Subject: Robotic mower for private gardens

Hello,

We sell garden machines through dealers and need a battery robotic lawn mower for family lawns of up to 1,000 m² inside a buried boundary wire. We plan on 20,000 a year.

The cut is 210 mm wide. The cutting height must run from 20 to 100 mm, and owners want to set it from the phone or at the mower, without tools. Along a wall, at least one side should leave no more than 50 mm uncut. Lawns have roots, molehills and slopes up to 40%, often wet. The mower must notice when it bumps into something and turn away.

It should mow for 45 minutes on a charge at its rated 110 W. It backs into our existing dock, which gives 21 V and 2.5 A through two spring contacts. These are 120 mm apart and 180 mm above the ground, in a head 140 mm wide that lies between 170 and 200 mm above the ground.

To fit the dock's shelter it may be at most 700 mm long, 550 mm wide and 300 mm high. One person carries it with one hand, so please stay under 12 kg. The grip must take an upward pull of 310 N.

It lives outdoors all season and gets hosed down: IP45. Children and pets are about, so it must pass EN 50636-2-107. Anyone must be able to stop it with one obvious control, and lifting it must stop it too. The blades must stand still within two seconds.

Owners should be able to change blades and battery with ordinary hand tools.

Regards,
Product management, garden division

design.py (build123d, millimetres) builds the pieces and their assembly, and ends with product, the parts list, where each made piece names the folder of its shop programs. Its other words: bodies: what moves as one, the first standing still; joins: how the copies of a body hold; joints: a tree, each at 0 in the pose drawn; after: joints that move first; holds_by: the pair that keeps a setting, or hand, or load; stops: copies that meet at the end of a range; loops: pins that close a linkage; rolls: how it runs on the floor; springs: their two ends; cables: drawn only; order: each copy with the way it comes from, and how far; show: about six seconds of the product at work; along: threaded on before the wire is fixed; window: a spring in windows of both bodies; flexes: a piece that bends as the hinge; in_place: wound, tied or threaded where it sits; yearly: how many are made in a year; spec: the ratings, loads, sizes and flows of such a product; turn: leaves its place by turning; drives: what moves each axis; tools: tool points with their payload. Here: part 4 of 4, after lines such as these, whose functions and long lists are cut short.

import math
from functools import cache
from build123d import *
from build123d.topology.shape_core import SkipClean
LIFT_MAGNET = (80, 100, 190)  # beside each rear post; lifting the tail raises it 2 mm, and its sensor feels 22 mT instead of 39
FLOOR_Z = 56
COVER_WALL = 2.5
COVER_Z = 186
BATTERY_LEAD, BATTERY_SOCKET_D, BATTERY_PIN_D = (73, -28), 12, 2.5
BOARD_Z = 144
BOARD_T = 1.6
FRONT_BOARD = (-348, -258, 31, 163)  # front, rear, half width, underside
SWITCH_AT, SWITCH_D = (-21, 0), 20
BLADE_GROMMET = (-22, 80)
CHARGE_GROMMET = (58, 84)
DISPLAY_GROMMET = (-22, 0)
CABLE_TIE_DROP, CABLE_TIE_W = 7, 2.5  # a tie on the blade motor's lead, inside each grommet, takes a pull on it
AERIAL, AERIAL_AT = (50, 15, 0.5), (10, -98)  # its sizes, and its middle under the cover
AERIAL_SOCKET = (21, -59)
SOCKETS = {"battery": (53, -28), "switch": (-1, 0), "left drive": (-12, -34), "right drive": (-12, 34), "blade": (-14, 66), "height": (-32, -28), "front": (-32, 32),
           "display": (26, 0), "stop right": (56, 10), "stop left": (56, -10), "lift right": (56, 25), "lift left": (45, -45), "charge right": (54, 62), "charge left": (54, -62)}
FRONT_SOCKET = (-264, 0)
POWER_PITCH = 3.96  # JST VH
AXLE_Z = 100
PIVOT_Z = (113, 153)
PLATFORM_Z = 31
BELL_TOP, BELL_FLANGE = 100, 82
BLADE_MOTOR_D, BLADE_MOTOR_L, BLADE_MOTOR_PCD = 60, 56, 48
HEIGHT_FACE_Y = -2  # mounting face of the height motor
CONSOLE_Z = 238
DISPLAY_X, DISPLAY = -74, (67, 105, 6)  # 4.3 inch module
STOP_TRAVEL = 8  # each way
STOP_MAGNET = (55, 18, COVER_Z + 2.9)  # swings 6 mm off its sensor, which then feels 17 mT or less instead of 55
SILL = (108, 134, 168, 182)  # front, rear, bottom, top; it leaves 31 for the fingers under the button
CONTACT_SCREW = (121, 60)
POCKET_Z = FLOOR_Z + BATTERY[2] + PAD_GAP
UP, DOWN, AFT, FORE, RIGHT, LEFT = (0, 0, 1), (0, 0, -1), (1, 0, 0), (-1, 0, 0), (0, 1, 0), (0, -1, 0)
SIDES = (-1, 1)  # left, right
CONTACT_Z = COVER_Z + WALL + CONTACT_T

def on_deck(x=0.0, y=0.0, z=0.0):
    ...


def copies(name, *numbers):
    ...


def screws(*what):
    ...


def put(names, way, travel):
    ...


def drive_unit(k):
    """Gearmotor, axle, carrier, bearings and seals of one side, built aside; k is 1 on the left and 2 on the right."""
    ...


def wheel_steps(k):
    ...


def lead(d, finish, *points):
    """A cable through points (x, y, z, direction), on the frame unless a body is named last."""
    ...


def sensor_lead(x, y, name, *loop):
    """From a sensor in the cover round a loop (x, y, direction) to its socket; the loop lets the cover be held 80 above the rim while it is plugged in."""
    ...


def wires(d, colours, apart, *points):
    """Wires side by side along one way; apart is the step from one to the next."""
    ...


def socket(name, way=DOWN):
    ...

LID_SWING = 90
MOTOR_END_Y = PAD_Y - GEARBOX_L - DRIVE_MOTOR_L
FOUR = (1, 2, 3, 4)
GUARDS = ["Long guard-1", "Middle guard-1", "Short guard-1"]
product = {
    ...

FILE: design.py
    # Rails. Battery 18 V, 10 A at most: the pack's plug with the thermistor's wire, 10 A fuse and main switch to the motor rail, which has no other source. Two step-down converters give 5 V 2 A
    # for touchscreen and gates, and 4 V 2 A for the cellular module, whose aerial has a coaxial lead; a regulator gives 3.3 V 0.5 A for controller, radio, inertial sensor, front board and all Hall sensors.
    # Dock 21 V 2.5 A: two contacts, their leads, a 4 A fuse, a blocking diode, the controller's charge switch and a shunt, to the battery's side of the main switch. A diode feeds the 5 V converter from it too.
    # Drive motors: one 8 A three-phase bridge each, limited to 3 A, by an eight-core lead with the Hall signals. Blade motor: three MOSFET half bridges, 8 A peak, by a ten-core lead with Hall signals
    # and thermistor, in a loop along the links. Height motor: one full bridge, pulsed to 12 V and limited to 1 A, by a five-core lead with its encoder; its worm holds the deck.
    # The stop button's two magnets hold two Hall switches high, each on its own lead, so that a broken lead stops the mower too. One goes to the controller; the other clears a latch that, by wire,
    # cuts all four drives and brakes blade and wheels by their shorted windings, until the mower is started again. Lifting the mower by its handle swings the button as well.
    # The front board reads the boundary wire and the shell's front magnet (bump and lift); two linear Hall sensors, each on its own lead, feel the shell's tail being lifted.
    "cables": [
        *wires(2.4, ("white", "black", "red"), (0, POWER_PITCH, 0), (*BATTERY_LEAD, POCKET_Z + 11, UP), (*BATTERY_LEAD, 152, UP), (64, BATTERY_LEAD[1], 167, FORE), socket("battery")),
        *wires(2.4, ("red", "red"), (0, POWER_PITCH, 0), (SWITCH_AT[0], 0, FLOOR_Z + 24, UP), (SWITCH_AT[0], 0, 154, UP), (-11, 0, 165, AFT), socket("switch")),
        *(lead(4, "black rubber", (-12, side * MOTOR_END_Y, AXLE_Z + 8, (0, -side, 0)), (-14, side * 11, 126, UP), (-14, side * 11, 154, UP), (-13, side * 23, 167, (0, side, 0)), socket(name))
          for side, name in zip(SIDES, ("left drive", "right drive"))),
        lead(5, "black rubber", socket("blade", UP), (*BLADE_GROMMET, COVER_Z - CABLE_TIE_DROP - CABLE_TIE_W, UP), (*BLADE_GROMMET, COVER_Z - CABLE_TIE_DROP, UP), (*BLADE_GROMMET, COVER_Z + 4, UP), (-48, 80, 212, FORE), (-120, 90, 214, FORE),
             (*on_deck(24, 0, BELL_TOP + 22), FORE, "deck"), (*on_deck(z=BELL_TOP + 3), DOWN, "deck"), (*on_deck(z=PLATFORM_Z + BLADE_MOTOR_L), DOWN, "deck")),
        lead(4, "black rubber", socket("height", UP), (-40, -12, 169, RIGHT), (-58, 10, 174, FORE), (-172, 10, 166, FORE), (-190, -4, 158, LEFT), (-171, HEIGHT_FACE_Y - 16.5, PIVOT_Z[1], AFT)),
        lead(4, "grey rubber", socket("front", UP), (-46, 28, 170, FORE), (-130, 24, 170, FORE), (-250, 0, 179, FORE), (*FRONT_SOCKET, FRONT_BOARD[3] + BOARD_T + 6, DOWN)),
        lead(3, "grey rubber", socket("display", UP), (0, 0, 196, FORE), (*DISPLAY_GROMMET, 218, UP), (*DISPLAY_GROMMET, 233, UP), (DISPLAY_X + DISPLAY[0] / 2, 0, CONSOLE_Z + 4, FORE)),
        *(sensor_lead(STOP_MAGNET[0], side * STOP_MAGNET[1], name, (40, side * 24, FORE), (8, side * 16, (0, -side, 0)), (40, side * 9, AFT)) for side, name in zip(SIDES, ("stop left", "stop right"))),
        *(sensor_lead(LIFT_MAGNET[0], side * LIFT_MAGNET[1], name, (64, side * 102, FORE), (20, side * 92, (0, -side, 0)), (66, side * 73, AFT), (80, side * 58, (0, -side, 0)), (SOCKETS[name][0] + 14, SOCKETS[name][1], FORE))
          for side, name in zip(SIDES, ("lift left", "lift right"))),
        lead(1.2, "black rubber", (*AERIAL_SOCKET, BOARD_Z + BOARD_T + 2, FORE), (-14, -46, 166, FORE), (-34, -72, 172, LEFT), (AERIAL_AT[0] - AERIAL[0] / 2, AERIAL_AT[1], COVER_Z - COVER_WALL - 1, AFT)),
        *(lead(3, colour, socket(name, UP), (CHARGE_GROMMET[0], side * CHARGE_GROMMET[1], COVER_Z - 6, UP), (CHARGE_GROMMET[0], side * CHARGE_GROMMET[1], COVER_Z + 3, UP), (80, side * 76, 200, (1, -side * 0.6, 0)),
               (CONTACT_SCREW[0] - 13, side * CONTACT_SCREW[1], CONTACT_Z + 2, AFT)) for side, name, colour in zip(SIDES, ("charge left", "charge right"), ("black rubber", "red rubber"))),
    ],
    "order": [
        {"put": ["Chassis-1"]},
        put(["Main switch-1", "Switch seal-1"], DOWN, 30), put(["Battery socket-1", *copies("Battery pin", 1, 2, 3)], DOWN, 90),
        drive_unit(1), put("@drive 1", LEFT, 110), put(screws("carriers")[:4], LEFT, 20),
        drive_unit(2), put("@drive 2", RIGHT, 110), put(screws("carriers")[4:], RIGHT, 20),
        {"group": "height drive", "steps": [
            {"put": ["Height gearbox-1", "Height motor-1", "Height motor shaft-1"]}, put("Motor bracket-1", RIGHT, 25), put(copies("Bracket screw", *FOUR), RIGHT, 30),
            put("Coupling-1", RIGHT, 30), put("Set screw-1", UP, 15)]},
        put("@height drive", UP, 60),
        put("Link-1", FORE, 30), put("Pivot pin-2", RIGHT, 65), put("Clip-3", DOWN, 15),
        {"group": "upper link", "steps": [{"put": ["Link-2"]}, put("Height crank-1", DOWN, 25)]}, {"put": ["@upper link"], "path": [[-40, 0, 0], [0, 0, 50]]},
        put("Height seal-1", DOWN, 60), put("Height shaft-1", RIGHT, 105), put(copies("Cross pin", 1, 2), UP, 35), put(screws("bracket"), UP, 60),
        {"group": "cutter", "steps": [
            {"put": ["Deck-1"]},
            {"group": "spindle", "steps": [{"put": ["Blade motor-1", "Blade motor shaft-1"]}, put("Blade hub-1", DOWN, 25), put("Hub washer-1", DOWN, 10), put("Hub screw-1", DOWN, 15), put("Set screw-2", AFT, 15)]},
            put("Motor seal-1", UP, 10), put("@spindle", UP, 40), put(copies("Machine screw", *FOUR), DOWN, 35),
            put("Bell seal-1", UP, 75), put("Heat pad-1", UP, 10), {"put": ["Cable tie-2"], "in_place": "tied"}, put("Motor bell-1", UP, 80), put(screws("bell"), UP, 20), put("Grommet-2", UP, 10),
            {"group": "disc", "steps": [{"put": ["Blade disc-1"]}, put(copies("Blade insert", *FOUR), DOWN, 10)]},
            put("@disc", DOWN, 30), put(copies("Machine screw", 5, 6, 7), DOWN, 20),
            put(copies("Blade", *FOUR), DOWN, 10), put(copies("Blade screw", *FOUR), DOWN, 15), put(GUARDS, DOWN, 30),
            put(copies("Push nut", *range(1, 7)), UP, 10)]},
        put("@cutter", DOWN, 125), put(copies("Deck pin", 1, 2), RIGHT, 170), put(copies("Clip", 4, 5), FORE, 12),
        {"group": "castor", "steps": [
            {"put": ["Castor fork-1"]}, put("Castor stem-1", DOWN, 70),
            {"group": "castor wheel", "steps": [{"put": ["Castor half-1"]}, put("Castor half-2", RIGHT, 15),
                                                put(["Castor bearing inner-3", "Castor bearing outer-3"], LEFT, 15), put(["Castor bearing inner-4", "Castor bearing outer-4"], RIGHT, 15)]},
            put("@castor wheel", DOWN, 70), put(copies("Castor shim", 1, 2), DOWN, 20), put("Pivot pin-1", RIGHT, 65), put("Clip-2", DOWN, 15)]},
        put(["Castor bearing inner-1", "Castor bearing outer-1"], DOWN, 15), put("@castor", DOWN, 55),
        put("Stem spacer-1", UP, 70), put(["Castor bearing inner-2", "Castor bearing outer-2"], UP, 45), put("Clip-1", AFT, 12),
        put(["Main board-1", "Front board-1"], UP, 40), put(copies("Small screw", *range(1, 10)), UP, 40),
        put("Main gasket-1", UP, 10),
        # The leads of blade motor, touchscreen and contacts are plugged in first and run freely through the cover's holes; their slit grommets follow when it is down.
        {"group": "cover", "steps": [{"put": ["Cover-1"]}, put(["Vent-1", "Vent seal-1"], UP, 12),
                                     put([*copies("Stop sensor", 1, 2), *copies("Lift sensor", 1, 2), "Aerial-1"], DOWN, 20), {"put": ["Cable tie-1"], "in_place": "tied"}]},
        put("@cover", UP, 20), put(screws("cover"), UP, 20), put(["Grommet-1", *copies("Small grommet", 1, 2, 3)], UP, 10),
        put("Console-1", UP, 20), put(screws("console"), UP, 20), put("Touchscreen-1", UP, 15), put("Magnet-4", UP, 10),
        {"group": "lid", "steps": [{"put": ["Lid-1"]}, put("Magnet-3", DOWN, 10), put("Carry sign-1", UP, 10)]}, {"put": ["@lid"], "path": [[10, 0, 0], [0, 0, 20]]}, put("Lid pin-1", LEFT, 16), put("Lid pin-2", RIGHT, 16),
        put("Handle-1", UP, 60), put(screws("handle"), UP, 20), put(copies("Long screw", 5, 6), DOWN, 25),
        put(copies("Charging contact", 1, 2), UP, 20), put(copies("Ring terminal", 1, 2), UP, 10), put(copies("Small screw", 10, 11), UP, 15),
        put("Stop spring-1", UP, 20),
        {"group": "stop button", "steps": [{"put": ["Stop button-1"]}, put(copies("Magnet", 1, 2), DOWN, 10)]},
        put("@stop button", UP, 55), put(["Stop pin-1", "Limit pin-1"], LEFT, 15), put(["Stop pin-2", "Limit pin-2"], RIGHT, 15),
        *wheel_steps(1), *wheel_steps(2),
        {"group": "shell", "steps": [
            {"put": ["Hood-1"]}, put(copies("Post insert", *FOUR), DOWN, 15), put(["Shell magnet-1", *copies("Magnet", 5, 6)], DOWN, 10),
            *(put([f"Post foot-{k}", f"Post rubber-{k}", f"Post head-{k}"], DOWN, 15) for k in FOUR),
            put("Skirt-1", DOWN, 60), put(screws("skirt"), DOWN, 20), put("Tail bumper-1", DOWN, 60), put(screws("tail"), DOWN, 20),
            put("Bumper-1", DOWN, 80), put([*copies("Long screw", *FOUR), *screws("nose")], DOWN, 130)]},
        put("@shell", UP, 230), put(copies("Machine screw", 8, 9, 10, 11), DOWN, 150),
        {"group": "battery", "steps": [{"put": ["Battery case-1", "Battery protection-1", *copies("Battery cell", *range(1, 11))]}, put("Battery pad-1", UP, 10)]},
        put("@battery", DOWN, 80),
        put("Battery strap-1", DOWN, 10), put(copies("Strap screw", 1, 2), DOWN, 15),
        put("Hatch gasket-1", DOWN, 10), put("Hatch-1", DOWN, 15), put(screws("hatch"), DOWN, 20),
    ],
    "show": [
        {"move": {"lid": LID_SWING}, "seconds": 0.7},
        {"move": {"lid": 0, "cut height": -18, "deck float": 0}, "seconds": 0.8},
        {"move": {"roll": 500, "spindle": 2160, "cut height": -18, "deck float": 0}, "seconds": 1.8, "steady": True},
        {"move": {"roll": 650, "spindle": 2880, "cut height": -18, "deck float": 18}, "seconds": 0.55, "steady": True},
        {"move": {"roll": 800, "spindle": 3600, "cut height": -18, "deck float": 0}, "seconds": 0.55, "steady": True},
        {"move": {"shell float.slide": 4, "cut height": -18, "deck float": 0}, "seconds": 0.2},
        {"move": {"shell float.slide": 0, "roll": 600, "castor swivel": 180, "cut height": 20, "deck float": 0}, "seconds": 1},
        {"move": {"stop": STOP_TRAVEL, "cut height": 20, "deck float": 0}, "seconds": 0.3},
        {"move": {"stop": -STOP_TRAVEL, "cut height": 20, "deck float": 0}, "seconds": 0.4},
        {"move": {"stop": 0, "cut height": 20, "deck float": 0}, "seconds": 0.3},
    ],
    "spec": {"size": [620, 490, 262], "grams": 10500, "volts": 18, "watts": 110, "ip": 45, "run_hours": 0.75,
             "loads": [{"on": "Handle-1", "newtons": 310, "way": UP, "at": [(SILL[0] + SILL[1]) / 2, 0, SILL[3]]},  # three times the mower's weight
                       {"on": "Stop button-1", "newtons": 310, "way": UP, "at": [112, 0, 242]}]},
}
